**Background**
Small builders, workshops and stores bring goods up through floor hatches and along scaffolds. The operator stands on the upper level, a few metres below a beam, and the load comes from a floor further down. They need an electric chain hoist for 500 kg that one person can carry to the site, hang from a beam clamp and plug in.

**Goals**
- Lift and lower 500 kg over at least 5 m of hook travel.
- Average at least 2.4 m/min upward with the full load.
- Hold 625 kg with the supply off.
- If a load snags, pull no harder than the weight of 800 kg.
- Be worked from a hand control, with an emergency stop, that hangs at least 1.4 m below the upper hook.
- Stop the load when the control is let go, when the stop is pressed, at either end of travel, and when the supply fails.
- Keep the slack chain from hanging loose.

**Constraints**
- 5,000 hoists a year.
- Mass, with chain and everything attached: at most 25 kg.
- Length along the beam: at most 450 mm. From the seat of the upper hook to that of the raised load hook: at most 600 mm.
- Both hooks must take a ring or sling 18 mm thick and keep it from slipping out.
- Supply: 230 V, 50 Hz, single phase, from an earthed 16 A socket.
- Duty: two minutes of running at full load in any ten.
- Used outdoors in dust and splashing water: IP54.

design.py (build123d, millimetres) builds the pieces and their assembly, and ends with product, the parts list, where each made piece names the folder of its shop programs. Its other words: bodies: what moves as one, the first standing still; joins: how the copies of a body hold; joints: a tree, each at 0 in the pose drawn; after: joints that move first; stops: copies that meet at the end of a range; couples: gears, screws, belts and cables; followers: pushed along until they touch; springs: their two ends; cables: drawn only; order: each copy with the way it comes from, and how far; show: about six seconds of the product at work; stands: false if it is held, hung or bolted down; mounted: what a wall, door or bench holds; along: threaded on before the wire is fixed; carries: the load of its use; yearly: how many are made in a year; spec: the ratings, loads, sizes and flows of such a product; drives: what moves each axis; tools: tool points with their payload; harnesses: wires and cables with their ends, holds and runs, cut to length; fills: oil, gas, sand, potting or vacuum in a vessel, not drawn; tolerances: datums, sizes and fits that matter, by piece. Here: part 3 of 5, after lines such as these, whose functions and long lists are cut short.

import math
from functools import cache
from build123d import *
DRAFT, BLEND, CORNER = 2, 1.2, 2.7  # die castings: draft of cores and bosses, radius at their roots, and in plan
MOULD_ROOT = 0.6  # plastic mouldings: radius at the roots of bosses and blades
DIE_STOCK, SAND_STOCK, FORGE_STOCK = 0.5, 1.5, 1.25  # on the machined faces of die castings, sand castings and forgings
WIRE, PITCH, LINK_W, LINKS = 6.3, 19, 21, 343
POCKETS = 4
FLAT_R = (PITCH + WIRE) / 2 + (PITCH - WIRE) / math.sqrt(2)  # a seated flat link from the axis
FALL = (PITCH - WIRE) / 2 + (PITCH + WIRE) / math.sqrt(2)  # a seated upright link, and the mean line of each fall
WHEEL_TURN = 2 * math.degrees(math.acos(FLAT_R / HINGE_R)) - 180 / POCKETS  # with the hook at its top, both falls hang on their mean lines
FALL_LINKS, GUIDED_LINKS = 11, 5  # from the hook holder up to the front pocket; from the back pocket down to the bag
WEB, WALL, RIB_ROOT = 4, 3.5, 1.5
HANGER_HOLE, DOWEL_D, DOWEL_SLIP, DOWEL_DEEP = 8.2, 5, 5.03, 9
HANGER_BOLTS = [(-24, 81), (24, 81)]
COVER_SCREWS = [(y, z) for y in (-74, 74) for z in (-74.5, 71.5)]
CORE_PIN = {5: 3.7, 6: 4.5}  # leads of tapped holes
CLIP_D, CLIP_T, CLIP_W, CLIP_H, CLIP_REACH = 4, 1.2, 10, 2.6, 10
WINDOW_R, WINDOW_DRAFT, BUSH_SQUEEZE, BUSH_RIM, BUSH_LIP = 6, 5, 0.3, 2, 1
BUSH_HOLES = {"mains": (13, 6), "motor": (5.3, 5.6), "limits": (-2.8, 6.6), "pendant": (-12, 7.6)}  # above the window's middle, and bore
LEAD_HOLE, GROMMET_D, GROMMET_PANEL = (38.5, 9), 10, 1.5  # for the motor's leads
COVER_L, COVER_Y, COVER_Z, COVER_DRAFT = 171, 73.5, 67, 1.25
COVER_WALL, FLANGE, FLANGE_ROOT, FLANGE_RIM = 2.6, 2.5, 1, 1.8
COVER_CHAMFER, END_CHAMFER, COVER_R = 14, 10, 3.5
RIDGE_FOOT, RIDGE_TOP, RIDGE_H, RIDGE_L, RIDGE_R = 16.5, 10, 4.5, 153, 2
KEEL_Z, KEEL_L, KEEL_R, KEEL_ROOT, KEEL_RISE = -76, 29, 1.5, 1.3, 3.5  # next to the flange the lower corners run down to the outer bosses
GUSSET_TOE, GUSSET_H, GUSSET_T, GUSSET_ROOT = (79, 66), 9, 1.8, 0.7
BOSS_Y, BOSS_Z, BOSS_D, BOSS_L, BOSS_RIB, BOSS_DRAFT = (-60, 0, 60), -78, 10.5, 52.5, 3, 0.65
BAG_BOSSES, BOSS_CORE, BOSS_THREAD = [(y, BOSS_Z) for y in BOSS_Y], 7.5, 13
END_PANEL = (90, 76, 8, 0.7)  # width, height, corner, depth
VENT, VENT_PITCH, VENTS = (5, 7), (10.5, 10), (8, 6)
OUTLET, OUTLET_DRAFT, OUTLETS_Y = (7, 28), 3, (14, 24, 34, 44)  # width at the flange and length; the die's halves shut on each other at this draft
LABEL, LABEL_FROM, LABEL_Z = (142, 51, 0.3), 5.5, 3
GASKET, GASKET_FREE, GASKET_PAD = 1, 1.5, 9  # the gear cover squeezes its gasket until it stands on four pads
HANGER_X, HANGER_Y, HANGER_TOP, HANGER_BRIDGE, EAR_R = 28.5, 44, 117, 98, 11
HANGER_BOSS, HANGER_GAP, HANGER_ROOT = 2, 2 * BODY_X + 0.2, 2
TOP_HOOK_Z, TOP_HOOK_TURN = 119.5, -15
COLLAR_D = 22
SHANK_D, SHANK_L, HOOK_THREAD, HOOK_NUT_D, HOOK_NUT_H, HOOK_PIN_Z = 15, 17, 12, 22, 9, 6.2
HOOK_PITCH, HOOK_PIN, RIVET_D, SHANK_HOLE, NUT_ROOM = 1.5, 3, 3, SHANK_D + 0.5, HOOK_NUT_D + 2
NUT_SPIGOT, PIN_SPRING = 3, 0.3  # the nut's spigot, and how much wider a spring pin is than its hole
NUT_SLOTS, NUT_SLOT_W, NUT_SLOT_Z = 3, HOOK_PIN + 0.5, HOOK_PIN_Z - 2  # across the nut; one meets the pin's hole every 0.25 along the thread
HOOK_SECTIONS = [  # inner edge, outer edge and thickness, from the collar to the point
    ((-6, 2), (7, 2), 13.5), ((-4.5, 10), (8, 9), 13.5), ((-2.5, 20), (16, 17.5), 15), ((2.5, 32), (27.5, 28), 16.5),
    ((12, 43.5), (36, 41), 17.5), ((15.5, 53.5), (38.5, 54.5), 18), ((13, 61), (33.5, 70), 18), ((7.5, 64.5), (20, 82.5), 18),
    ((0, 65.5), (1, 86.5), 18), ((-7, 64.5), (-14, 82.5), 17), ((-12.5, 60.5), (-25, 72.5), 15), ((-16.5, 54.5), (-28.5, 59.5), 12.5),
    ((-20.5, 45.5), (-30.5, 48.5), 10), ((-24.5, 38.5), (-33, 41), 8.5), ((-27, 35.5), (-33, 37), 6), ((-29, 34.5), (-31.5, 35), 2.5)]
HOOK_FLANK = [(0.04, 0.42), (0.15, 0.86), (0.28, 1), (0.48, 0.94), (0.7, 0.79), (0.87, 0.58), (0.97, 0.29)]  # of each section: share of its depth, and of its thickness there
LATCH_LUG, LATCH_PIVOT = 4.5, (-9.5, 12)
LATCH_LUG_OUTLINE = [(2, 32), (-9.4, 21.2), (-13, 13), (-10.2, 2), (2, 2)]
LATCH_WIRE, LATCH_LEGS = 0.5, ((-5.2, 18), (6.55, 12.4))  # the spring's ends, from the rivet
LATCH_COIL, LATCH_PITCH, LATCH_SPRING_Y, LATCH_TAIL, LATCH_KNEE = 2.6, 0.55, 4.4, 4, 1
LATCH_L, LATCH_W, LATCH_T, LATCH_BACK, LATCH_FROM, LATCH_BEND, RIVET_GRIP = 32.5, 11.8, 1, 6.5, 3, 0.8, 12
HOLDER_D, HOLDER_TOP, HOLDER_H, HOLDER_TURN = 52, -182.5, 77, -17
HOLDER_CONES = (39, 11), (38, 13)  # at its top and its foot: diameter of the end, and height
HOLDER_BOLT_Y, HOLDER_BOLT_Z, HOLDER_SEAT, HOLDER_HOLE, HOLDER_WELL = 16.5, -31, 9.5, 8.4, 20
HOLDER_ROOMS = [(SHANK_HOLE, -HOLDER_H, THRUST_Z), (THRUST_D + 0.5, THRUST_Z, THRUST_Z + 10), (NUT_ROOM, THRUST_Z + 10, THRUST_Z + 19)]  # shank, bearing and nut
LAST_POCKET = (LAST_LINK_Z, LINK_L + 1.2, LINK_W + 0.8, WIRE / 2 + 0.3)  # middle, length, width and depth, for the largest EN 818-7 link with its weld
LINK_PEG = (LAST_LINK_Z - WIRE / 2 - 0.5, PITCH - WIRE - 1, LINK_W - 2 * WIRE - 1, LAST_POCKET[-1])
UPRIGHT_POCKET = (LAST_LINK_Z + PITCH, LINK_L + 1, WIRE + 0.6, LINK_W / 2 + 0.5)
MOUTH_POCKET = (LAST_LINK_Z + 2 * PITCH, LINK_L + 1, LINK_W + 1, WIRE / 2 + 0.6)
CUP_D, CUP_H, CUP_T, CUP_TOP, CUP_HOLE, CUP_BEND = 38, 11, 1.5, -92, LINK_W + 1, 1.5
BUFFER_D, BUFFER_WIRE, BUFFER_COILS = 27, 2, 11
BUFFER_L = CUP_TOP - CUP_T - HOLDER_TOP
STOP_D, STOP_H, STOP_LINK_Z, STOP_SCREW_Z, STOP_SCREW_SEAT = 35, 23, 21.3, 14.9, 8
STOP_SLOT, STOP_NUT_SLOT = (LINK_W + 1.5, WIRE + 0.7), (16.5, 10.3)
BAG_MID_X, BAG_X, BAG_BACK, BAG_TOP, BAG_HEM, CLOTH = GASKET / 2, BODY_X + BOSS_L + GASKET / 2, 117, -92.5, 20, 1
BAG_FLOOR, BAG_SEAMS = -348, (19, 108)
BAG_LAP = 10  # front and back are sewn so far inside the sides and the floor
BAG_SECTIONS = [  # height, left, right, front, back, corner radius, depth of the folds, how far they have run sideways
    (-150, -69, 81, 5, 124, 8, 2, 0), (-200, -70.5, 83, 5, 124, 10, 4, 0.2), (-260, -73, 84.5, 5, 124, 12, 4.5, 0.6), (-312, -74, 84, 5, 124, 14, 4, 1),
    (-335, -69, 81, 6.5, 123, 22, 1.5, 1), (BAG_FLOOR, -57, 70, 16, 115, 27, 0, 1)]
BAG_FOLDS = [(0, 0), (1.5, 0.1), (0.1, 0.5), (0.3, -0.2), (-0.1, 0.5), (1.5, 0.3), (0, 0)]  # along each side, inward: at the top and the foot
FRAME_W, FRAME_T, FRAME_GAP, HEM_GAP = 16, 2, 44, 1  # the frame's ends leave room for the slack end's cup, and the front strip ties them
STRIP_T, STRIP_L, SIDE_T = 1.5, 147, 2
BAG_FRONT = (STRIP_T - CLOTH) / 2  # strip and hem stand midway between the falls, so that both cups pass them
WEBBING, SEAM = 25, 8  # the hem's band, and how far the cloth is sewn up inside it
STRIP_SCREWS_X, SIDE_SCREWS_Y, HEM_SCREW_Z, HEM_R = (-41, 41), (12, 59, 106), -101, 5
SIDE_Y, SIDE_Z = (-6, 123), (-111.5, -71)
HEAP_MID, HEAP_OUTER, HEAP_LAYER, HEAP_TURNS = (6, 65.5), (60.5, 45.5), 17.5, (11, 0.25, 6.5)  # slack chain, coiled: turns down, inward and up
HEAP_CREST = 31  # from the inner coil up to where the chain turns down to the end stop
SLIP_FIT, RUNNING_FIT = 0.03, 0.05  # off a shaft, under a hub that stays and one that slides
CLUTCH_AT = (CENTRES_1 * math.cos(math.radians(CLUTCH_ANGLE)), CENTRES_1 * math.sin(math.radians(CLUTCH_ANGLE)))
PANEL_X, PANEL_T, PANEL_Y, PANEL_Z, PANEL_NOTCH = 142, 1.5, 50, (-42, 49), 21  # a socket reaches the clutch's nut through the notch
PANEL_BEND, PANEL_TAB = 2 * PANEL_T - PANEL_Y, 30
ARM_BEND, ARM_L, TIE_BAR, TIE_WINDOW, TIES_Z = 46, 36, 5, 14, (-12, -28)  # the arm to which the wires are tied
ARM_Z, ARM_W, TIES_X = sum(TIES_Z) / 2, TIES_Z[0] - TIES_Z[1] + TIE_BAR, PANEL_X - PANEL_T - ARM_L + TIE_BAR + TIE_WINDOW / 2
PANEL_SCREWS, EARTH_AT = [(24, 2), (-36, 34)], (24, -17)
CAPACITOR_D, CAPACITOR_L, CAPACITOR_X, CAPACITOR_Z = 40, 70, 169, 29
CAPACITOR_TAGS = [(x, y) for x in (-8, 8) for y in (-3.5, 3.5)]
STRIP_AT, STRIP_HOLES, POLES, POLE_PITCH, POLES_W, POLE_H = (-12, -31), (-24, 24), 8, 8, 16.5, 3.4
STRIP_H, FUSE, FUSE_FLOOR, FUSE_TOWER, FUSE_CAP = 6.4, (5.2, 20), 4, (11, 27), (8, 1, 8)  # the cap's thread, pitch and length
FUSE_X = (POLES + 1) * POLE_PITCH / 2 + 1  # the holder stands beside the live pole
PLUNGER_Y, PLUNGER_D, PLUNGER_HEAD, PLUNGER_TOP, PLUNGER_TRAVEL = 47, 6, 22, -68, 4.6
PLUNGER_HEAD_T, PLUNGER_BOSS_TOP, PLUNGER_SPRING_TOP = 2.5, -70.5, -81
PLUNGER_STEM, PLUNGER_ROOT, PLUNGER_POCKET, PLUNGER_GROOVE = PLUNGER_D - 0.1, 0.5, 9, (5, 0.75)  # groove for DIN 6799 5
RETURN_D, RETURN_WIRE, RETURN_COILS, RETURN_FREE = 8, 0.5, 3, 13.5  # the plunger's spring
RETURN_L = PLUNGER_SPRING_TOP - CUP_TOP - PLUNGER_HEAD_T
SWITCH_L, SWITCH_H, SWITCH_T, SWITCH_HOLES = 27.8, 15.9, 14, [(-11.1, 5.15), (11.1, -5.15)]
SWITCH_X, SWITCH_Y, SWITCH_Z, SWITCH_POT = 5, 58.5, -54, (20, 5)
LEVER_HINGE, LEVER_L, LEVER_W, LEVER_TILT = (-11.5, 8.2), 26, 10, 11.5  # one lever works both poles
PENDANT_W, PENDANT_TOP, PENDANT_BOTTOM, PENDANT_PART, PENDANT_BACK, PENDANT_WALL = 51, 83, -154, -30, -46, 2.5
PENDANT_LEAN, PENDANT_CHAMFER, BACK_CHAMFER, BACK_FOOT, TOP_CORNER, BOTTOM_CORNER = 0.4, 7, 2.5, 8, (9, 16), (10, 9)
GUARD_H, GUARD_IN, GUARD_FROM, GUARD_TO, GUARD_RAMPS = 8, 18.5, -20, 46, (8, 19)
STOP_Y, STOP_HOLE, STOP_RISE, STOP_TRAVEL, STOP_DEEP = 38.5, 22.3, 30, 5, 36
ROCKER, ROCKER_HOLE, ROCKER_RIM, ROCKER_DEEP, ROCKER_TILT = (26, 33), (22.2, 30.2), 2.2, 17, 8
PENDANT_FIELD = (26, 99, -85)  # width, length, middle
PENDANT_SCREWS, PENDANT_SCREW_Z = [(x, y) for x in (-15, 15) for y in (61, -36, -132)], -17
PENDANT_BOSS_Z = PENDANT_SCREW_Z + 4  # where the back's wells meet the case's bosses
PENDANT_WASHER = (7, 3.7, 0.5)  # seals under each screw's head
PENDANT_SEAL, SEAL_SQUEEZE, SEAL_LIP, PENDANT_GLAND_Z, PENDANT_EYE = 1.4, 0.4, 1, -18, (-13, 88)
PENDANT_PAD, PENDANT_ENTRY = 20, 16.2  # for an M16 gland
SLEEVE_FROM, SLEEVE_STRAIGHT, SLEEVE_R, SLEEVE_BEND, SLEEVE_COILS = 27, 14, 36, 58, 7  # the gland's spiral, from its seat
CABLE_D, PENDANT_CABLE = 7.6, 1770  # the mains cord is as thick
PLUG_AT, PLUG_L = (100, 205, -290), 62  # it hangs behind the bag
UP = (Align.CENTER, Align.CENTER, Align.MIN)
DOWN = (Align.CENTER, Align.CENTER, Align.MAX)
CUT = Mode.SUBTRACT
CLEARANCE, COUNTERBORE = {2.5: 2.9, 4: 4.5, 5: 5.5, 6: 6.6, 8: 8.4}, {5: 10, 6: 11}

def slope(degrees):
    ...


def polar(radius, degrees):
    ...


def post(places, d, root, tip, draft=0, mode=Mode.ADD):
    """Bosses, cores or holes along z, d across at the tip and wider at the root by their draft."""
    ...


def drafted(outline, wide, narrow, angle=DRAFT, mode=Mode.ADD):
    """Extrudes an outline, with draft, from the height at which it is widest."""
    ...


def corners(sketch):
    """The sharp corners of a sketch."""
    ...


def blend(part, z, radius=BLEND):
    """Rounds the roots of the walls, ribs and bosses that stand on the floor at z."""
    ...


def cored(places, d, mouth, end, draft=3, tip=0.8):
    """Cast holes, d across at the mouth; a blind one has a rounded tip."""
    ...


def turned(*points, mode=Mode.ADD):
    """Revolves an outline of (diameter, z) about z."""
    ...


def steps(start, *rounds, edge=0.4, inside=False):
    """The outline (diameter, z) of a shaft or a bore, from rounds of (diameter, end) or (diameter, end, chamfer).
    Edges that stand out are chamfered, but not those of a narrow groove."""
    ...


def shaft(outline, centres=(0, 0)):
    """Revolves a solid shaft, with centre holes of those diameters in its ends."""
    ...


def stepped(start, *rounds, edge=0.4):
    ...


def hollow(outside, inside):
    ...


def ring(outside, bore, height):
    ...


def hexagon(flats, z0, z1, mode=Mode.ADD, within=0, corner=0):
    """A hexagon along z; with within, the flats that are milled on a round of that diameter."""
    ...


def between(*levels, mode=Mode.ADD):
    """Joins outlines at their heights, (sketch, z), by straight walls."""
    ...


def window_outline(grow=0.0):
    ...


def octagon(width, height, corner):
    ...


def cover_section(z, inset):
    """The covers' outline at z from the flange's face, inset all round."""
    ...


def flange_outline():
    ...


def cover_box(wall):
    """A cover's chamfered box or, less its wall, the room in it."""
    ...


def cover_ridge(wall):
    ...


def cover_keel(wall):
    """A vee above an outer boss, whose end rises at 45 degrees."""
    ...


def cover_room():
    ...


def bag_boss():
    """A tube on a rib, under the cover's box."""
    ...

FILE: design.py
def cover_gusset():
    """Stiffens a corner of the flange, beside its screw."""
    root, toe = Vector(COVER_Y - 3, COVER_Z - COVER_CHAMFER, FLANGE), Vector(*GUSSET_TOE, FLANGE)
    run = toe - root
    with BuildPart() as gusset:
        with Locations(Plane((root + toe) / 2, x_dir=run, z_dir=run.cross(Vector(0, 0, 1)))):
            Wedge(run.length, GUSSET_H, GUSSET_T, 0, 0.25, 0.5, GUSSET_T - 0.25, align=(Align.CENTER, Align.MIN, Align.CENTER))
            Box(run.length + GUSSET_T, FLANGE / 2, 2 * GUSSET_T, align=(Align.CENTER, Align.MAX, Align.CENTER))
        blend(gusset, FLANGE, GUSSET_ROOT)
    return gusset.part


@cache
def cover_casting():
    box, ridge, keel, boss, gusset, room = cover_box(0), cover_ridge(0), cover_keel(0), bag_boss(), cover_gusset(), cover_room()
    with BuildPart() as outer_boss:
        add(keel)
        add(Pos(*BAG_BOSSES[-1]) * boss)
        fillet([e for e in outer_boss.edges(Select.NEW) if e.center().Z > 1], KEEL_ROOT)
    with BuildPart() as cover:
        add(box)
        add(ridge)
        fillet([e for e in cover.edges(Select.NEW) if e.center().Z > 1], RIDGE_R)
        add([outer_boss.part, outer_boss.part.mirror(Plane.YZ), Pos(0, BOSS_Z) * boss])
        fillet([e for e in cover.edges(Select.NEW) if e.center().Z > 1], BLEND)
        drafted(flange_outline(), 0, FLANGE, 0.6)
        blend(cover, FLANGE, FLANGE_ROOT)
        add([Rot(0, 0, turn) * brace for turn in (0, 180) for brace in (gusset, gusset.mirror(Plane.YZ))])
        add(room, mode=CUT)
        width, height, corner, depth = END_PANEL
        between((octagon(width - 1, height - 1, corner), COVER_L - depth), (octagon(width, height, corner), COVER_L), mode=CUT)
        cored(COVER_SCREWS, CLEARANCE[5] + 0.5, FLANGE, 0, 5, 0)
        cored(BAG_BOSSES, BOSS_CORE, 0, BOSS_L - BOSS_THREAD, 1.5, 0)
        cored(BAG_BOSSES, CORE_PIN[5], BOSS_L, BOSS_L - BOSS_THREAD, 2.7, 0)
    return cover.part


@cache
def make_gear_cover():
    casting = cover_casting()
    with BuildPart() as cover:
        add(casting)
        post(BAG_BOSSES, 5, BOSS_L, BOSS_L - BOSS_THREAD, mode=CUT)  # M5
    return cover.part


def air_ways():
    """Inlets in the motor cover's end, and outlets in its floor"""
    with BuildSketch() as vent:
        RectangleRounded(VENT[0] + 0.4, VENT[1] + 0.4, 1.7)
    with BuildSketch() as slot:
        Rectangle(OUTLET[0], 9)
    with BuildPart() as inlet:
        drafted(vent.sketch, COVER_L - COVER_WALL - 0.5, COVER_L, 5)
    with BuildPart() as outlet:
        drafted(slot.sketch, 0, OUTLET[1], OUTLET_DRAFT)
        fillet(outlet.edges().filter_by(Axis.Y).group_by(Axis.Z)[-1], 1.5)
    return [place * inlet.part for place in GridLocations(*VENT_PITCH, *VENTS)] + [Pos(side * y, 2 - COVER_Z) * outlet.part for side in (-1, 1) for y in OUTLETS_Y]


def make_motor_cover():
    """The gear cover's form, open for the cooling air."""
    closed, ways = make_gear_cover(), air_ways()
    with BuildPart() as cover:
        add(closed)
        add(ways, mode=CUT)
    return cover.part


def make_cover_gasket():
    """Closed-cell foam, as thick as it is when free; it seals the gear cover, and so the electrics, all round its flange"""
    with BuildPart() as gasket:
        extrude(flange_outline(), amount=GASKET_FREE, dir=(0, 0, 1))
        extrude(cover_section(0, COVER_WALL), amount=GASKET_FREE, mode=CUT)
        post(COVER_SCREWS, GASKET_PAD + 1, 0, GASKET_FREE, mode=CUT)
    return gasket.part


def make_label():
    with BuildPart() as label:
        with BuildSketch():
            RectangleRounded(*LABEL[:2], 4)
        extrude(amount=LABEL[2])
    return label.part


# ---------------------------------------------------------------- hanger and hooks

def hanger_form():
    """The hanger's outside, drafted from its middle."""
    bolt_y, bolt_z = HANGER_BOLTS[1]
    outer, inner = [Vector(bolt_y, bolt_z) + Vector(*polar(EAR_R, angle)) for angle in (-42, -125)]
    across = lambda point: (-point.X, point.Y)
    with BuildSketch() as side:
        with BuildLine():
            Polyline(outer, (HANGER_Y, bolt_z + 6), (HANGER_Y, HANGER_TOP - 10), (HANGER_Y - 17, HANGER_TOP), (-HANGER_Y + 5, HANGER_TOP), (-HANGER_Y, HANGER_TOP - 4),
                     (-HANGER_Y, bolt_z + 6), across(outer))
            RadiusArc(across(outer), across(inner), -EAR_R)
            ThreePointArc(across(inner), (0, bolt_z - 4), inner)
            RadiusArc(inner, outer, -EAR_R)
        make_face()
        fillet(side.vertices(), 3)
    with BuildPart() as form:
        drafted(side.sketch, 0, HANGER_X, 1.1)
        fillet(form.edges().group_by(Axis.Z)[-1], 1.2)
        post(HANGER_BOLTS, 17, HANGER_X, HANGER_X + HANGER_BOSS, 12)
        with BuildSketch(Plane.XY.offset(HANGER_X)):
            with Locations(*[(y, (z + HANGER_TOP - 2) / 2) for y, z in HANGER_BOLTS]):
                SlotOverall(HANGER_TOP - 2 - bolt_z, 4, rotation=90)
        extrude(amount=HANGER_BOSS - 0.2, taper=20)
        mirror(about=Plane.XY)
    return form.part


def make_hanger():
    """Straddles the body's lug; the top hook stands over the loaded fall."""
    form = hanger_form()
    with BuildPart() as hanger:
        add(form)
        with BuildSketch(Plane.YZ) as gap:
            with Locations((HANGER_BRIDGE, 0)):
                Rectangle(40, HANGER_GAP, align=(Align.MAX, Align.CENTER))
            fillet(gap.vertices().group_by(Axis.X)[-1], HANGER_ROOT)
        extrude(amount=HANGER_Y + 1, both=True, mode=CUT)
        post(HANGER_BOLTS, HANGER_HOLE, -HANGER_X - HANGER_BOSS, HANGER_X + HANGER_BOSS, mode=CUT)
        with Locations(Location((-FALL, TOP_HOOK_Z - SHANK_L, 0), (-90, 0, 0))):
            Cylinder(SHANK_HOLE / 2, SHANK_L, align=UP, mode=CUT)
            Cylinder(NUT_ROOM / 2, HOOK_NUT_H, align=DOWN, mode=CUT)
    return hanger.part


def hook_section(inner, outer, thick):
    """A rounded trapezium, fullest on the side where the sling bears."""
    inner, outer = Vector(inner[0], 0, inner[1]), Vector(outer[0], 0, outer[1])
    outline = [(0, 0), *HOOK_FLANK, (1, 0), *[(deep, -full) for deep, full in reversed(HOOK_FLANK)]]
    points = [inner + (outer - inner) * deep + Vector(0, full * thick / 2, 0) for deep, full in outline]
    return Face(Wire([Edge.make_spline(points, periodic=True, parameters=list(range(len(points) + 1)))]))


def hook_forging():
    """It stands on its collar, with its point toward -x; shank and collar face have stock."""
    collar, shank, end = COLLAR_D / 2, SHANK_D / 2 + FORGE_STOCK, -SHANK_L - HOOK_NUT_H - FORGE_STOCK
    with BuildSketch() as outline:
        Polygon(*LATCH_LUG_OUTLINE, align=None)
        fillet([v for v in outline.vertices() if v.X < 0 and v.Y > 5], 2)
    with BuildPart() as lug:
        drafted(outline.sketch, 0, LATCH_LUG / 2, 6)
        mirror(about=Plane.XY)
    with BuildPart() as hook:
        loft([hook_section(*section) for section in HOOK_SECTIONS])
        with BuildSketch(Plane.XZ):
            with BuildLine():
                Polyline((4.5, 10.5), (0, 10.5), (0, end - 2 * FORGE_STOCK), (shank, end + 1), (shank, -FORGE_STOCK), (collar - 1, -0.7), (collar, 0.7), (collar, 2.5))
                RadiusArc((collar, 2.5), (4.5, 10.5), 16)
            make_face()
        revolve(axis=Axis.Z)
        add(lug.part, rotation=(90, 0, 0))
    return hook.part


def hook_shank_outline():
    """M12 x 1.5; the thread runs out in a neck under the shank."""
    neck = -SHANK_L + NUT_SPIGOT + 2 * HOOK_PITCH
    return steps(-SHANK_L - HOOK_NUT_H, (HOOK_THREAD, neck, 1), (SHANK_D, 0, 0.5), (COLLAR_D + 2, 1, 0))


@cache
def make_hook():
    forging, shank = hook_forging(), hook_shank_outline()[:-1]
    (_, end), (wide, _) = shank[0], shank[-1]
    with BuildPart() as hook:
        add(forging)
        turned((0, end), *shank, (wide, end - 4), (0, end - 4), mode=CUT)
        for (x, z), d in (((0, -SHANK_L - HOOK_PIN_Z), HOOK_PIN), (LATCH_PIVOT, RIVET_D)):
            with Locations((x, 0, z)):
                Cylinder(d / 2, COLLAR_D, rotation=(90, 0, 0), mode=CUT)
    return hook.part


def hook_nut_outlines():
    return steps(-HOOK_NUT_H, (HOOK_NUT_D, 0), (SHANK_D - RUNNING_FIT, NUT_SPIGOT)), steps(-HOOK_NUT_H, (HOOK_THREAD, NUT_SPIGOT), edge=0.2, inside=True)  # M12 x 1.5


def make_hook_nut():
    """A round castle nut; it hangs from its bearing face, and its spigot centres the thrust bearing"""
    with BuildPart() as nut:
        hollow(*hook_nut_outlines())
        with Locations(*[Location((0, 0, -NUT_SLOT_Z), 180 * k / NUT_SLOTS) for k in range(NUT_SLOTS)]):
            Box(NUT_SLOT_W, 2 * HOOK_NUT_D, HOOK_NUT_H, align=DOWN, mode=CUT)
    return nut.part


def latch_side():
    """A cheek of the latch, about its rivet."""
    eye = LATCH_BACK - LATCH_T
    heel, toe, relief = polar(eye, 20), polar(eye, 205), LATCH_BEND + 0.5 - eye
    with BuildSketch() as side:
        with BuildLine():
            Polyline((-LATCH_BACK + 3, LATCH_L), (-LATCH_BACK, LATCH_L), (-LATCH_BACK, LATCH_FROM), (relief, LATCH_FROM), toe)
            ThreePointArc(toe, (0, -eye), heel)
            ThreePointArc(heel, (-0.5, 16), (-LATCH_BACK + 3, LATCH_L))
        make_face()
        Circle(RIVET_D / 2 + 0.1, mode=CUT)
    return side.sketch


def make_latch():
    """A channel about its rivet, which lies along y; its back is toward -x."""
    with BuildPart() as latch:
        extrude(Plane.XZ * latch_side(), amount=LATCH_W / 2, both=True)
        with BuildSketch(Plane.XY.offset(-LATCH_BACK)):
            for inset, mode in ((0, Mode.ADD), (LATCH_T, CUT)):
                with Locations((inset - LATCH_BACK, 0)):
                    RectangleRounded(LATCH_L, LATCH_W - 2 * inset, LATCH_BEND + LATCH_T - inset, align=(Align.MIN, Align.CENTER), mode=mode)
        extrude(amount=LATCH_L + 2 * LATCH_BACK, mode=Mode.INTERSECT)
    return latch.part


def latch_coil():
    """Where the spring's wire meets and leaves its coil, in degrees about the rivet."""
    meets, leaves = (math.degrees(math.atan2(z, x) + side * math.acos(LATCH_COIL / math.hypot(x, z))) for side, (x, z) in zip((1, -1), LATCH_LEGS))
    return meets, leaves + 4 * 360


def make_latch_spring():
    """Coiled round the rivet, beside the lug; one leg lies in the latch, the other hooks over the lug"""
    (meets, leaves), (back, lug) = latch_coil(), LATCH_LEGS
    rise = LATCH_PITCH * (leaves - meets) / 360
    coil = Edge.make_helix(LATCH_PITCH, rise, LATCH_COIL).rotate(Axis.Z, meets)
    legs = [Line(back, coil @ 0.002), FilletPolyline(coil @ 0.998, (*lug, rise), (*lug, rise + LATCH_TAIL), radius=LATCH_KNEE)]
    with BuildPart() as spring:
        for way in (coil, *legs):
            with BuildSketch(Plane(way @ 0, z_dir=way % 0)):
                Circle(LATCH_WIRE / 2 - 0.005 * (way is not coil))
            sweep(path=way, is_frenet=way is coil)
    return spring.part


# ---------------------------------------------------------------- hook holder, buffers and chain

def holder_forging():
    """Half a round, with stock on its parting face and on its drafted ends."""
    r, ridge = HOLDER_D / 2, 2 * FORGE_STOCK
    (top_d, top_h), (low_d, low_h) = HOLDER_CONES
    with BuildPart() as half:
        with BuildSketch(Plane.XZ.rotated((0, 0, 180))) as outline:
            Polygon((0, top_h), (top_d - r + 1, top_h), (r - 1, -top_h), (r, low_h - HOLDER_H), (low_d - r, -low_h - HOLDER_H), (0, -low_h - HOLDER_H), align=None)
            fillet([v for v in outline.vertices() if v.X > r - 2], 2)
        revolve(axis=Axis.Z)
        with BuildSketch(Plane.XZ):
            end = [(x, ridge - abs(x) * slope(5)) for x in (-FORGE_STOCK, 0, r + 1)]
            Polygon(*end, *[(x, -HOLDER_H - z) for x, z in reversed(end)], align=None)
        extrude(amount=HOLDER_D, both=True, mode=Mode.INTERSECT)
    return half.part


def make_holder_half():
    """Stands on its parting face, x = 0; two of them shut in the last link and the hook's bearing."""
    forging = holder_forging()
    with BuildPart() as half:
        add(forging)
        Box(HOLDER_D, 2 * HOLDER_D, HOLDER_H, align=(Align.MIN, Align.CENTER, Align.MAX), mode=Mode.INTERSECT)
        with Locations(*[Location((HOLDER_SEAT, side * HOLDER_BOLT_Y, HOLDER_BOLT_Z), (0, 90, 0)) for side in (-1, 1)]):
            Cylinder(HOLDER_HOLE / 2, HOLDER_SEAT, align=DOWN, mode=CUT)
            Cylinder(HOLDER_WELL / 2, HOLDER_D / 2, align=UP, mode=CUT)
        for d, low, high in HOLDER_ROOMS:
            post([(0, 0)], d, low, high, mode=CUT)
        for pocket in (LAST_POCKET, UPRIGHT_POCKET, MOUTH_POCKET):
            with BuildSketch(Plane.YZ):
                for (middle, length, width, _), mode in [(pocket, Mode.ADD)] + [(LINK_PEG, CUT)] * (pocket is LAST_POCKET):
                    with Locations((0, middle)):
                        SlotOverall(length, width, rotation=90, mode=mode)
            extrude(amount=pocket[-1], mode=CUT)
    return half.part


def cup_form(inset, depth):
    with BuildPart() as form:
        post([(0, 0)], CUP_D - 2 * inset, -inset, -depth)
        fillet(form.edges().group_by(Axis.Z)[-1], CUP_BEND + CUP_T - inset)
    return form.part


def make_buffer_cup():
    """Caps the buffer spring and lifts a limit plunger; it hangs from z = 0."""
    outside, room = cup_form(0, CUP_H), cup_form(CUP_T, CUP_H)
    with BuildPart() as cup:
        add(outside)
        add(room, mode=CUT)
        post([(0, 0)], CUP_HOLE, 0, -CUP_T, mode=CUT)
    return cup.part


@cache
def make_buffer_spring():
    """Open coils between two closed and ground ends, at its free length."""
    mean, closed, z = (BUFFER_D - BUFFER_WIRE) / 2, BUFFER_WIRE + 0.1, -0.3 * BUFFER_WIRE
    with BuildPart() as spring:
        for pitch in [closed] + [(BUFFER_L - 2 * z - 2 * closed) / BUFFER_COILS] * BUFFER_COILS + [closed]:
            with BuildSketch(Plane.XZ):
                with Locations((mean, z)):
                    Circle(BUFFER_WIRE / 2)
            sweep(path=Edge.make_helix(pitch, pitch, mean, center=(0, 0, z)), is_frenet=True)
            z += pitch
        Box(2 * BUFFER_D, 2 * BUFFER_D, BUFFER_L, align=UP, mode=Mode.INTERSECT)
    return spring.part


def end_stop_outline():
    return steps(0, (STOP_D, STOP_H), edge=1)


def make_end_stop():
    """Bolted through the chain's free link; a slot keeps the locknut from turning"""
    with BuildPart() as stop:
        shaft(end_stop_outline())
        with BuildSketch():
            SlotOverall(*STOP_SLOT, rotation=90)
        extrude(amount=STOP_H, mode=CUT)
        with Locations(Location((0, 0, STOP_SCREW_Z), (0, 90, 0))):
            Cylinder(CLEARANCE[6] / 2, 2 * STOP_D, mode=CUT)
            with Locations((0, 0, STOP_SCREW_SEAT)):
                Cylinder(COUNTERBORE[6] / 2, STOP_D, align=UP, mode=CUT)
        with BuildSketch(Plane.YZ.offset(-STOP_SCREW_SEAT)):
            with Locations((0, STOP_SCREW_Z)):
                SlotOverall(*STOP_NUT_SLOT)
        extrude(amount=-STOP_D, mode=CUT)
    return stop.part


@cache
def chain_link():
    """Stands along z in the plane x = 0."""
    with BuildSketch(Plane.YZ) as loop:
        SlotOverall(PITCH + WIRE, LINK_W - WIRE, rotation=90)
    way = loop.sketch.wire()
    with BuildPart() as link:
        with BuildSketch(Plane(way @ 0, z_dir=way % 0)):
            Circle(WIRE / 2 - 0.02)
        sweep(path=way)
    return link.part.solid()


def make_hook_fall():
    """The links between holder and wheel; they share out the holder's twist."""
    twist = lambda k: HOLDER_TURN * min(max((6 - k) / 5, 0), 1)
    return Compound([Location((0, -FALL, (k - FALL_LINKS) * PITCH - WIRE), (0, 0, 90 * (k % 2) + twist(k))) * chain_link() for k in range(FALL_LINKS)])


def make_load_chain():
    """The links that lie on the wheel and run down through the guide."""
    entering = [Location((0, -FALL, -WIRE), (0, 0, 90))]
    seated = [Rot(WHEEL_TURN + 90 - 45 * k, 0, 0) * Location((0, 0, FALL if k % 2 else FLAT_R), (90, 0, 0 if k % 2 else 90)) for k in range(1, POCKETS + 1)]
    leaving = [Location((0, FALL, WIRE - k * PITCH), (0, 0, 0 if k % 2 else 90)) for k in range(1, GUIDED_LINKS + 1)]
    return Compound([place * chain_link() for place in entering + seated + leaving])


@cache
def slack_links():
    """Where the slack links lie in the bag: down an outer coil, up an inner one, and down to the end stop"""
    (mid_x, mid_y), (down, inward, up) = HEAP_MID, HEAP_TURNS
    low, top, end = BAG_FLOOR + 16, WIRE - (GUIDED_LINKS + 0.5) * PITCH, BAG_FLOOR + CLOTH + STOP_LINK_Z - PITCH / 2 + 0.6
    points = [(0, FALL, top), (0, FALL, top - 18)]
    for turn in (k / 12 for k in range(1, round(12 * (down + inward + up)))):
        c, s = polar(1, 360 * turn - 90)
        reach, inset = (abs(c) ** 3 + abs(s) ** 3) ** (-1 / 3), HEAP_LAYER * min(max((turn - down) / inward, 0), 1)
        points.append((mid_x + (HEAP_OUTER[0] - inset) * reach * c, mid_y + (HEAP_OUTER[1] - inset) * reach * s, low + HEAP_LAYER * max(down - turn, turn - down - inward, 0)))
    bow, crest = (HEAP_OUTER[0] - HEAP_LAYER) / 2, low + HEAP_LAYER * up + HEAP_CREST
    points += [(mid_x - 2 * bow, mid_y, crest - PITCH)] + [(mid_x - bow + x, mid_y, crest + z) for x, z in (polar(bow, 180 - 45 * k) for k in range(5))]
    points += [(mid_x, mid_y, crest + (end - crest) * k / 8) for k in range(1, 9)]
    way, count = Edge.make_spline([Vector(p) for p in points], [Vector(0, 0, -1)] * 2, scale=False), LINKS - FALL_LINKS - POCKETS - 1 - GUIDED_LINKS
    hinges, planes, flat = way.positions([k / count for k in range(count + 1)]), [], Vector(0, 1, 0)
    for a, b in zip(hinges, hinges[1:]):
        along = (b - a).normalized()
        flat = (flat - along * flat.dot(along)).normalized()
        roll = math.degrees(math.atan2(flat.Z, along.cross(flat).Z)) % 90 - 45
        flat = flat.rotate(Axis((0, 0, 0), along), min(max(-roll, -8), 8) * (abs(along.Z) < 0.9))  # lying links lean on both edges
        planes.append(Plane((a + b) / 2, x_dir=flat, z_dir=-along))
        flat = along.cross(flat)
    return planes


def make_slack_chain():
    return Compound([plane.location * chain_link() for plane in slack_links()])


# ---------------------------------------------------------------- chain bag

def bag_section(z, left, right, front, back, radius, fold, run, inset):
    corners, edges = [Vector(x, y, z) for x, y in ((left + inset, front + inset), (right - inset, front + inset), (right - inset, back - inset), (left + inset, back - inset))], []
    radius, folds = radius - inset, [fold * (top + run * (foot - top)) for top, foot in BAG_FOLDS]
    for start, end in zip(corners, corners[1:] + corners[:1]):
        along = (end - start).normalized()
        inward, first, last = Vector(0, 0, 1).cross(along), start + along * radius, end - along * radius
        steps = len(BAG_FOLDS) - 1
        edges.append(Edge.make_spline([first + (last - first) * (k / steps) + inward * deep for k, deep in enumerate(folds)], [along * ((last - first).length / steps)] * 2,
                                      parameters=list(range(steps + 1)), scale=False))
        edges.append(Edge.make_tangent_arc(last, along, end + inward * radius))
    return Face(Wire(edges))

def hem_outline(inset):
    with BuildSketch() as outline:
        with Locations((BAG_MID_X, (BAG_FRONT + BAG_BACK) / 2)):
            RectangleRounded(2 * (BAG_X - inset), BAG_BACK - BAG_FRONT - 2 * inset, HEM_R - inset)
    return outline.sketch


def hem_screws():
    """Each on the hem's outside, with its z outward."""
    places = [Plane((BAG_MID_X + x, y, HEM_SCREW_Z), x_dir=(1, 0, 0), z_dir=(0, way, 0)) for y, way in ((BAG_FRONT, -1), (BAG_BACK, 1)) for x in STRIP_SCREWS_X]
    places += [Plane((BAG_MID_X + way * BAG_X, y, HEM_SCREW_Z), x_dir=(0, 1, 0), z_dir=(way, 0, 0)) for way in (-1, 1) for y in SIDE_SCREWS_Y]
    return [plane.location for plane in places]


def bag_form(inset, lap=0, top=BAG_TOP - WEBBING + SEAM):
    """The bag's outside or, less its cloth, the room in it. A cloth that laps inside another lies so much further in, but for its hem."""
    hem = BAG_TOP - WEBBING - 1, BAG_MID_X - BAG_X + CLOTH, BAG_MID_X + BAG_X - CLOTH, BAG_FRONT + CLOTH - lap, BAG_BACK - CLOTH + lap, HEM_R - CLOTH + lap, 0, 0
    floor, *size = BAG_SECTIONS[-1]
    with BuildPart() as form:
        loft([bag_section(*section, inset + lap) for section in (hem, *BAG_SECTIONS[:-1], (floor + inset + lap, *size))])
        extrude(form.faces().sort_by(Axis.Z)[-1], amount=top - hem[0], dir=(0, 0, 1))
    return form.part


@cache
def bag_cloth(lap):
    """Woven polyester, hanging in folds from its hem."""
    outside, room = bag_form(0, lap), bag_form(CLOTH, lap)
    with BuildPart() as bag:
        add(outside)
        add(room, mode=CUT)
    return bag.part


def bag_panel(front, back, lap=0):
    """The cloth from edge to edge."""
    cloth = bag_cloth(lap)
    with BuildPart() as panel:
        add(cloth)
        with Locations((0, front)):
            Box(4 * BAG_X, back - front, -2 * BAG_FLOOR, align=(Align.CENTER, Align.MIN, Align.MAX), mode=Mode.INTERSECT)
    return panel.part


def make_bag():
    """Both sides and the floor, in one length of cloth."""
    return bag_panel(*BAG_SEAMS)


def make_bag_front():
    return bag_panel(BAG_FRONT - BAG_X, BAG_SEAMS[0] + BAG_LAP, CLOTH)


def make_bag_back():
    return bag_panel(BAG_SEAMS[1] - BAG_LAP, BAG_BACK + BAG_X, CLOTH)


def hem_ring(inset, thick, top, width, gap, gap_y):
    """A band round the bag's mouth, with a gap between its ends and holes for the hem's screws."""
    with BuildPart() as band:
        extrude(Pos(0, 0, top) * (hem_outline(inset) - hem_outline(inset + thick)), amount=width, dir=(0, 0, -1))
        with Locations((BAG_MID_X, gap_y, top)):
            Box(gap, 2 * HEM_R, width, align=DOWN, mode=CUT)
        with Locations(*hem_screws()):
            Cylinder(CLEARANCE[5] / 2, 2 * HEM_R, mode=CUT)
    return band.part


def make_hem_band():
    """Webbing that binds the cloth's edge and is clamped to the frame"""
    return hem_ring(0, CLOTH, BAG_TOP, WEBBING, HEM_GAP, BAG_BACK)


def make_bag_frame():
    """Flat bar, bent to a ring inside the hem"""
    return hem_ring(CLOTH, FRAME_T, HEM_SCREW_Z + FRAME_W / 2, FRAME_W, FRAME_GAP, BAG_FRONT)


def make_hem_strip():
    with BuildPart() as strip:
        with BuildSketch():
            with Locations((0, BAG_TOP - BAG_HEM / 2 - HEM_SCREW_Z)):
                RectangleRounded(STRIP_L, BAG_HEM, 2)
            with Locations(*[(x, 0) for x in STRIP_SCREWS_X]):
                Circle(CLEARANCE[5] / 2, mode=CUT)
        extrude(amount=STRIP_T)
    return strip.part


def make_side_plate():
    """Hangs the bag from a cover's two rear bosses."""
    with BuildPart() as plate:
        with BuildSketch():
            with Locations((sum(SIDE_Y) / 2, sum(SIDE_Z) / 2)):
                RectangleRounded(SIDE_Y[1] - SIDE_Y[0], SIDE_Z[1] - SIDE_Z[0], 2)
            with Locations(*[(y, BOSS_Z) for y in BOSS_Y[1:]], *[(y, HEM_SCREW_Z) for y in SIDE_SCREWS_Y]):
                Circle(CLEARANCE[5] / 2, mode=CUT)
        extrude(amount=SIDE_T)
    return plate.part


# ---------------------------------------------------------------- limit switches and electrics

def make_plunger():
    """Cold-headed and case-hardened; the buffer cup lifts its head, and its tip the switch's lever."""
    clip = PLUNGER_BOSS_TOP - CUP_TOP
    with BuildPart() as plunger:
        stepped(0, (PLUNGER_HEAD, PLUNGER_HEAD_T), (PLUNGER_STEM, clip), (PLUNGER_GROOVE[0], clip + PLUNGER_GROOVE[1]), (PLUNGER_STEM, PLUNGER_TOP - CUP_TOP))
        blend(plunger, PLUNGER_HEAD_T, PLUNGER_ROOT)
    return plunger.part


def make_plunger_spring():
    return ring(RETURN_D, RETURN_D - 2 * RETURN_WIRE, RETURN_L)


def make_limit_switch():
    with BuildPart() as switch:
        with BuildSketch():
            RectangleRounded(SWITCH_L, SWITCH_H, 2)
        extrude(amount=SWITCH_T)
        with Locations((*LEVER_HINGE, SWITCH_T / 2)):
            with Locations(*[(0, 0.1, side * (LEVER_W / 2 + 0.75)) for side in (-1, 1)]):
                Box(3.4, 2, 1.5)
        with Locations((0, -SWITCH_H / 2)):
            Box(*SWITCH_POT, SWITCH_T, align=(Align.CENTER, Align.MAX, Align.MIN))  # the leads are potted in
        post(SWITCH_HOLES, 3.1, 0, SWITCH_T, mode=CUT)
    return switch.part


def make_limit_lever():
    with BuildPart() as lever:
        with Locations(Location((*LEVER_HINGE, SWITCH_T / 2), (0, 0, LEVER_TILT))):
            Box(LEVER_L, 0.5, LEVER_W - 0.04, align=(Align.MIN, Align.MIN, Align.CENTER))
    return lever.part


def panel_flat():
    """The electrics plate, as far as its bends."""
    low, high = PANEL_Z
    with BuildSketch() as flat:
        with Locations((PANEL_BEND + 2, low)):
            RectangleRounded(PANEL_Y - 10 - PANEL_BEND, high - low, 3, align=(Align.MIN, Align.MIN))
        with Locations((PANEL_BEND, CAPACITOR_Z)):
            Rectangle(4, PANEL_TAB, align=(Align.MIN, Align.CENTER))
        with Locations((ARM_BEND, ARM_Z)):
            Rectangle(6, ARM_W, align=(Align.MAX, Align.CENTER))
        with Locations((CLUTCH_AT[0] - PANEL_NOTCH / 2, CLUTCH_AT[1])):
            SlotCenterToCenter(PANEL_NOTCH, PANEL_NOTCH, mode=CUT)
        fillet([v for v in corners(flat) if PANEL_BEND + 1 < v.X < ARM_BEND - 1], 1)
        with Locations(*PANEL_SCREWS, EARTH_AT):
            Circle(CLEARANCE[4] / 2, mode=CUT)
        with Locations(*[(STRIP_AT[0] + along, STRIP_AT[1]) for along in STRIP_HOLES]):
            Circle(CLEARANCE[2.5] / 2, mode=CUT)
    return flat.sketch


def panel_tab():
    """The plate's flange, from its bend along x."""
    stud = CAPACITOR_X - PANEL_X - 2 * PANEL_T
    with BuildSketch() as tab:
        Rectangle(stud + 12, PANEL_TAB, align=(Align.MIN, Align.CENTER))
        fillet(tab.vertices().group_by(Axis.X)[-1], 3)
        with Locations((stud, 0)):
            Circle(CLEARANCE[8] / 2, mode=CUT)
    return tab.sketch


def panel_arm():
    """The arm with two bars for cable ties, from its bend along x."""
    with BuildSketch() as arm:
        Rectangle(ARM_L, ARM_W, align=(Align.MIN, Align.CENTER))
        fillet(arm.vertices().group_by(Axis.X)[-1], 3)
        with Locations((PANEL_X - PANEL_T - TIES_X, 0)):
            RectangleRounded(TIE_WINDOW, ARM_W - 2 * TIE_BAR, 1.5, mode=CUT)
    return arm.sketch


def make_electrics_plate():
    """Carries the terminal strip, on its flange the capacitor, and on its arm the wires."""
    with BuildPart() as plate:
        extrude(panel_flat(), amount=PANEL_T)
        first, *_, last = plate.faces().sort_by(Axis.X)
        revolve(first, Axis((PANEL_BEND, 0, 2 * PANEL_T), (0, 1, 0)), 90)
        extrude(Plane((PANEL_T - PANEL_Y, CAPACITOR_Z, 2 * PANEL_T), x_dir=(0, 0, 1), z_dir=(-1, 0, 0)) * panel_tab(), amount=PANEL_T)
        revolve(last, Axis((ARM_BEND, 0, -PANEL_T), (0, 1, 0)), 90)
        extrude(Plane((ARM_BEND + PANEL_T, ARM_Z, -PANEL_T), x_dir=(0, 0, -1), z_dir=(1, 0, 0)) * panel_arm(), amount=PANEL_T)
    return plate.part


def make_capacitor():
    with BuildPart() as capacitor:
        stepped(-10, (8, 0), (CAPACITOR_D, CAPACITOR_L), edge=0.8)  # M8 stud
        post([(0, 0)], CAPACITOR_D - 4, CAPACITOR_L - 2, CAPACITOR_L, mode=CUT)
        with Locations(*[(x, y, CAPACITOR_L - 2) for x, y in CAPACITOR_TAGS]):
            Box(6.3, 0.8, 11, align=UP)
    return capacitor.part


def pole_places():
    return [(k - (POLES - 1) / 2) * POLE_PITCH for k in range(POLES)]


def make_terminal_strip():
    """The live pole leads through the fuse holder beside it."""
    with BuildPart() as strip:
        Box(POLES * POLE_PITCH - 3, 5.1, 2.5, align=UP)
        for x in pole_places():
            with Locations((x, 0, 0)):
                Box(POLE_PITCH - 1, POLES_W, STRIP_H, align=UP)
            post([(x, -4.2), (x, 4.2)], 6.1, 0, 13)
            post([(x, -4.2), (x, 4.2)], 4.5, 11, 13, mode=CUT)
            with Locations((x, 0, POLE_H)):
                Cylinder(2.8 / 2, POLES_W, rotation=(90, 0, 0), mode=CUT)
        post([(x, 0) for x in STRIP_HOLES], 2.7, 0, 13, mode=CUT)
        post([(x, 0) for x in STRIP_HOLES], 5.1, STRIP_H, 13, mode=CUT)
        with Locations((FUSE_X, 0)):
            Box(FUSE_TOWER[0] + 1, POLES_W - 4, STRIP_H, align=UP)
        post([(FUSE_X, 0)], FUSE_TOWER[0], 0, FUSE_TOWER[1])
        post([(FUSE_X, 0)], FUSE[0] + 0.1, FUSE_FLOOR, FUSE_TOWER[1], mode=CUT)
        post([(FUSE_X, 0)], FUSE_CAP[0], FUSE_TOWER[1] - FUSE_CAP[2] - 1, FUSE_TOWER[1], mode=CUT)
    return strip.part


def make_fuse():
    """IEC 60127, 5 x 20"""
    d, length = FUSE
    with BuildPart() as fuse:
        stepped(0, (d, 5), (d - 0.4, length - 5), (d, length), edge=0.2)
    return fuse.part


def make_fuse_cap():
    """Stands on the holder's rim; it is screwed in over the fuse's end."""
    d, _, reach = FUSE_CAP
    with BuildPart() as cap:
        stepped(-reach, (d, 0), (FUSE_TOWER[0], 5))
        post([(0, 0)], FUSE[0] + 0.1, -reach, FUSE_FLOOR + FUSE[1] - FUSE_TOWER[1], mode=CUT)
        with Locations((0, 0, 5)):
            Box(FUSE_TOWER[0], 1.2, 1.5, align=DOWN, mode=CUT)
    return cap.part


def chamfered_hexagon(flats, z0, z1):
    """A nut's or a bolt head's hexagon, with its corners turned off."""
    corner, cut = flats / math.cos(math.radians(30)), flats * 0.062
    with BuildPart() as part:
        turned((0, z0), (flats, z0), (corner + 0.1, z0 + cut), (corner + 0.1, z1 - cut), (flats, z1), (0, z1))
        hexagon(flats, z0, z1, Mode.INTERSECT)
    return part.part


def gland_body(cable):
    """M16 x 1.5 below its seat; hexagon and dome nut above."""
    hexagons = [chamfered_hexagon(19, 0, 5.5), chamfered_hexagon(19, 6.5, 15)]
    with BuildPart() as gland:
        turned((0, -7), (14.6, -7), (16, -6.3), (16, 15), (18.2, 15), (17.6, 18.5), (15, 21.5), (12, 23), (0, 23))
        add(hexagons)
        post([(0, 0)], cable, -7, 23, mode=CUT)
        post([(0, 0)], 10.8, -7, 8, mode=CUT)
    return gland.part


def make_grommet():
    """Its panel lies under z = 0, and its tapered lip is pushed through; the silicone that beds the leads in it is left off"""
    rim, bore, under = GROMMET_D + 4, GROMMET_D - 3, -GROMMET_PANEL
    with BuildPart() as grommet:
        turned((bore, 2), (rim, 2), (rim, 0), (GROMMET_D, 0), (GROMMET_D, under), (GROMMET_D + 2, under), (GROMMET_D - 1, under - 2), (bore, under - 2))
        fillet(grommet.edges().group_by(Axis.Z)[-1], 0.8)
    return grommet.part


def make_wire_bush():
    """Shuts the body's window; its lip is pushed through from the gear side. The silicone that beds the four bundles in it is left off"""
    with BuildPart() as bush:
        drafted(window_outline(BUSH_SQUEEZE), 0, WEB, WINDOW_DRAFT)
        drafted(window_outline(BUSH_RIM), WEB, WEB + BUSH_RIM)
        drafted(window_outline(BUSH_LIP), 0, -BUSH_RIM, 35)
        for above, d in BUSH_HOLES.values():
            post([(0, above)], d, -BUSH_RIM, WEB + BUSH_RIM, mode=CUT)
    return bush.part


def make_wire_clip():
    """A nylon P-clip about its screw; the wires run along y, at -x."""
    loop, bend, upper = (CLIP_D + CLIP_T) / 2, 1 + CLIP_T / 2, 1.5 * CLIP_T + 0.2
    fall = math.degrees(math.asin((loop + CLIP_T / 2 - upper - bend) / (loop + bend)))
    knee = polar(loop + bend, fall)[0] - CLIP_REACH
    with BuildPart() as clip:
        with BuildLine(Plane.XZ) as band:
            Line((CLIP_W / 2, CLIP_T / 2), (-CLIP_REACH, CLIP_T / 2))
            CenterArc((-CLIP_REACH, loop + CLIP_T / 2), loop, -90, -270 - fall)
            CenterArc((knee, upper + bend), bend, 180 - fall, 90 + fall)
            Line((knee, upper), (CLIP_W / 2, upper))
        with BuildSketch(Plane(origin=(CLIP_W / 2, 0, CLIP_T / 2), x_dir=(0, 1, 0), z_dir=(-1, 0, 0))):
            Rectangle(CLIP_W, CLIP_T)
        sweep(path=band.line)
        post([(0, 0)], 4.4, 0, CLIP_H, mode=CUT)
        fillet(clip.edges().filter_by(Axis.Z).group_by(Axis.X)[-1], 0.4 * CLIP_W)
    return clip.part


def make_gland():
    return gland_body(CABLE_D)


def make_plug():
    """CEE 7/7; its pins point to -z, and its cord leaves along +z."""
    with BuildPart() as plug:
        with BuildSketch():
            Circle(36.8 / 2)
            with Locations((-36.8 / 2, 0), (36.8 / 2, 0)):
                Rectangle(5, 5.4, mode=CUT)
            with Locations((0, -26), (0, 26)):
                Rectangle(9, 20, mode=CUT)
            with Locations((0, 10)):
                Circle(2.6, mode=CUT)
        extrude(amount=17.5)
        post([(0, 0)], 39.5, 17.5, 21.5)
        with BuildSketch(Plane.XY.offset(21.5)):
            Circle(39.5 / 2)
        with BuildSketch(Plane.XY.offset(38)):
            RectangleRounded(22, 15, 6)
        loft()
        post([(0, 0)], 9.2, 38, PLUG_L)
        for k in range(5):
            post([(0, 0)], 13.2 - 0.6 * k, 39 + 4.8 * k, 41.9 + 4.8 * k)
        post([(-9.5, 0), (9.5, 0)], 4.8, 0, -19)
        fillet(plug.edges().group_by(Axis.Z)[0], 1.7)
    return plug.part


# ---------------------------------------------------------------- pendant

def pendant_outline(inset, foot=0):
    side, top, bottom, ease = PENDANT_W / 2 - inset, PENDANT_TOP - inset, PENDANT_BOTTOM + inset + foot, inset * (2 - math.sqrt(2))
    (top_x, top_y), (low_x, low_y) = [(x - ease * x / max(x, y), y - ease * y / max(x, y)) for x, y in (TOP_CORNER, BOTTOM_CORNER)]
    right = [(side - low_x, bottom), (side, bottom + low_y), (side, top - top_y), (side - top_x, top)]
    with BuildSketch() as outline:
        Polygon(*right, *[(-x, y) for x, y in reversed(right)], align=None)
        fillet(outline.vertices(), 1.5)
    return outline.sketch


def pendant_form(wall):
    """The case's outside or, less its wall, the room in it."""
    bevel = wall * slope(22.5)
    with BuildPart() as form:
        between((pendant_outline(wall), PENDANT_PART), (pendant_outline(wall + PENDANT_LEAN), -PENDANT_CHAMFER - bevel), (pendant_outline(PENDANT_LEAN + PENDANT_CHAMFER + bevel), -wall))
        if wall:
            fillet([edge for edge in form.edges().filter_by(Plane.XY) if edge.center().Z > PENDANT_PART + 1], 1)
        else:
            fillet(form.edges().group_by(Axis.Z)[-1], 1.2)
    return form.part


def make_pendant_case():
    lean, wall, outside, room = PENDANT_LEAN, PENDANT_WALL, pendant_form(0), pendant_form(PENDANT_WALL)
    with BuildPart() as guards:  # ribs that shield the buttons
        with BuildSketch(Plane.YZ.offset(GUARD_IN - 2)):
            Polygon((GUARD_FROM - GUARD_RAMPS[0], -PENDANT_CHAMFER), (GUARD_TO + GUARD_RAMPS[1] + 1, -PENDANT_CHAMFER), (GUARD_TO + GUARD_RAMPS[1], 0), (GUARD_TO, GUARD_H), (GUARD_FROM, GUARD_H), align=None)
        extrude(amount=PENDANT_W / 2, dir=(1, 0, 0))
        mirror(about=Plane.YZ)
        between((pendant_outline(lean), -PENDANT_CHAMFER), (pendant_outline(lean + 1.2), GUARD_H), mode=Mode.INTERSECT)
        with BuildSketch(Plane.XZ) as trough:
            Polygon((-GUARD_IN, 0), (GUARD_IN, 0), (GUARD_IN + 1, GUARD_H), (-GUARD_IN - 1, GUARD_H), align=None)
            fillet(trough.vertices().group_by(Axis.Y)[0], 1.5)
        extrude(amount=PENDANT_TOP, both=True, mode=CUT)
    with BuildPart() as hollows:  # in those ribs
        root, top, middle = -PENDANT_CHAMFER - 2, GUARD_H - 4, GUARD_IN + 3
        with BuildSketch(Plane.YZ):
            Polygon((GUARD_FROM - 5, root), (GUARD_TO + GUARD_RAMPS[1] - 2, root), (GUARD_TO + GUARD_RAMPS[1] - 3, -2), (GUARD_TO, top), (GUARD_FROM + 2, top), align=None)
        extrude(amount=PENDANT_W / 2, dir=(1, 0, 0))
        with BuildSketch(Plane.XZ):
            Polygon((middle - 0.95, root), (middle + 0.95, root), (middle + 0.6, top), (middle - 0.6, top), align=None)
        extrude(amount=PENDANT_TOP, both=True, mode=Mode.INTERSECT)
        fillet([e for e in hollows.edges() if e.center().Z > root + 1], 0.5)
        mirror(about=Plane.YZ)
    with BuildPart() as case:
        add([outside, guards.part])
        add([room, hollows.part], mode=CUT)
        with BuildSketch():
            with Locations((0, PENDANT_FIELD[2])):
                RectangleRounded(*PENDANT_FIELD[:2], 3)
        extrude(amount=-0.4, mode=CUT)
        post([(0, STOP_Y)], STOP_HOLE, -wall, 0, mode=CUT)  # 22 mm device
        Box(*ROCKER_HOLE, wall, align=DOWN, mode=CUT)
        # bosses, gland seat and the eye for the strain wire
        post(PENDANT_SCREWS, 7, -wall + 0.5, PENDANT_BOSS_Z, 0.6)
        fillet(case.edges(Select.NEW), MOULD_ROOT)
        post(PENDANT_SCREWS, 2.6, PENDANT_BOSS_Z, -wall, 0.55, CUT)
        with Locations(Location((0, PENDANT_TOP, PENDANT_GLAND_Z), (90, 0, 0))):
            Cylinder(PENDANT_PAD / 2, 2, align=UP)
            Cylinder(PENDANT_ENTRY / 2, wall + 1, align=UP, mode=CUT)
        with BuildSketch(Plane.XY.offset(PENDANT_PART)):
            with Locations((PENDANT_EYE[0], PENDANT_TOP - 1)):
                Rectangle(8, PENDANT_EYE[1] - PENDANT_TOP + 1, align=(Align.CENTER, Align.MIN))
            with Locations(PENDANT_EYE):
                Circle(4)
                Circle(1.5, mode=CUT)
        extrude(amount=3)
    return case.part


def make_pendant_seal():
    with BuildPart() as seal:
        extrude(pendant_outline(SEAL_LIP + 0.1) - pendant_outline(PENDANT_WALL), amount=PENDANT_SEAL + SEAL_SQUEEZE, dir=(0, 0, 1))
    return seal.part


def make_pendant_back():
    """A shallow lid that slopes at its foot."""
    rim, wall, bevel, edge = PENDANT_PART, PENDANT_WALL, PENDANT_WALL * slope(22.5), PENDANT_BACK + BACK_CHAMFER
    lean, band = (rim - edge) * slope(1), rim - PENDANT_SEAL - 1
    with BuildPart() as back:
        between((pendant_outline(lean + BACK_CHAMFER, BACK_FOOT), PENDANT_BACK), (pendant_outline(lean, BACK_FOOT), edge), (pendant_outline(0.04), band), (pendant_outline(0), rim))
        between((pendant_outline(lean + BACK_CHAMFER + bevel, BACK_FOOT), PENDANT_BACK + wall), (pendant_outline(lean + wall, BACK_FOOT), edge + bevel), (pendant_outline(wall), rim - PENDANT_SEAL), mode=CUT)
        fillet([e for e in back.edges().filter_by(Plane.XY) if PENDANT_BACK + wall - 0.01 < e.center().Z < edge + bevel + 0.01], 0.8)
        between((pendant_outline(SEAL_LIP + 0.05), rim - PENDANT_SEAL), (pendant_outline(SEAL_LIP), rim), mode=CUT)  # rebate for the seal
        post(PENDANT_SCREWS, 10, PENDANT_BACK + 1, PENDANT_BOSS_Z, 0.6)
        fillet(back.edges(Select.NEW), MOULD_ROOT)
        post(PENDANT_SCREWS, PENDANT_WASHER[0] + 0.3, PENDANT_BACK, PENDANT_SCREW_Z, 0.6, CUT)
        post(PENDANT_SCREWS, 3.9, PENDANT_SCREW_Z, PENDANT_BOSS_Z, 1, CUT)
    return back.part


def sleeve_way():
    """The middle of the gland's spiral, from the gland's seat; the cable bends it toward -x."""
    with BuildLine() as way:
        straight = Line((0, 0, SLEEVE_FROM), (0, 0, SLEEVE_FROM + SLEEVE_STRAIGHT))
        x, z = polar(SLEEVE_R, SLEEVE_BEND)
        TangentArc(straight @ 1, (x - SLEEVE_R, 0, SLEEVE_FROM + SLEEVE_STRAIGHT + z), tangent=(0, 0, 1))
    return way.wire()


def make_spiral_gland():
    body, way, steps = gland_body(CABLE_D), sleeve_way(), 8 * SLEEVE_COILS
    points = []
    for k in range(steps + 1):
        c, s = polar(CABLE_D / 2 + 2.1 + 0.9 * (1 - k / steps), 45 * k)
        points.append(way @ (k / steps) + Vector(0, 1, 0).cross(way % (k / steps)) * c + Vector(0, s, 0))
    with BuildPart() as gland:
        with BuildLine() as spiral:
            Spline(*points)
        with BuildSketch(Plane(points[0], z_dir=spiral.line % 0)):
            Circle(1.95)
        sweep(path=spiral.wire())
        for at, start, end in ((0, 16 - SLEEVE_FROM, 2.2), (1, -2.2, 3)):
            with Locations(Plane(way @ at, z_dir=way % at).offset(start)):
                Cone(9 - 1.1 * at, 8.8 - 2.3 * at, end - start, align=UP)
                Cylinder(CABLE_D / 2 + 0.3 * at, end - start, align=UP, mode=CUT)
        add(body)
    return gland.part


def make_gland_nut():
    blank = chamfered_hexagon(19, 0, 4)
    with BuildPart() as nut:
        add(blank)
        post([(0, 0)], 16, 0, 4, mode=CUT)  # M16 x 1.5
    return nut.part
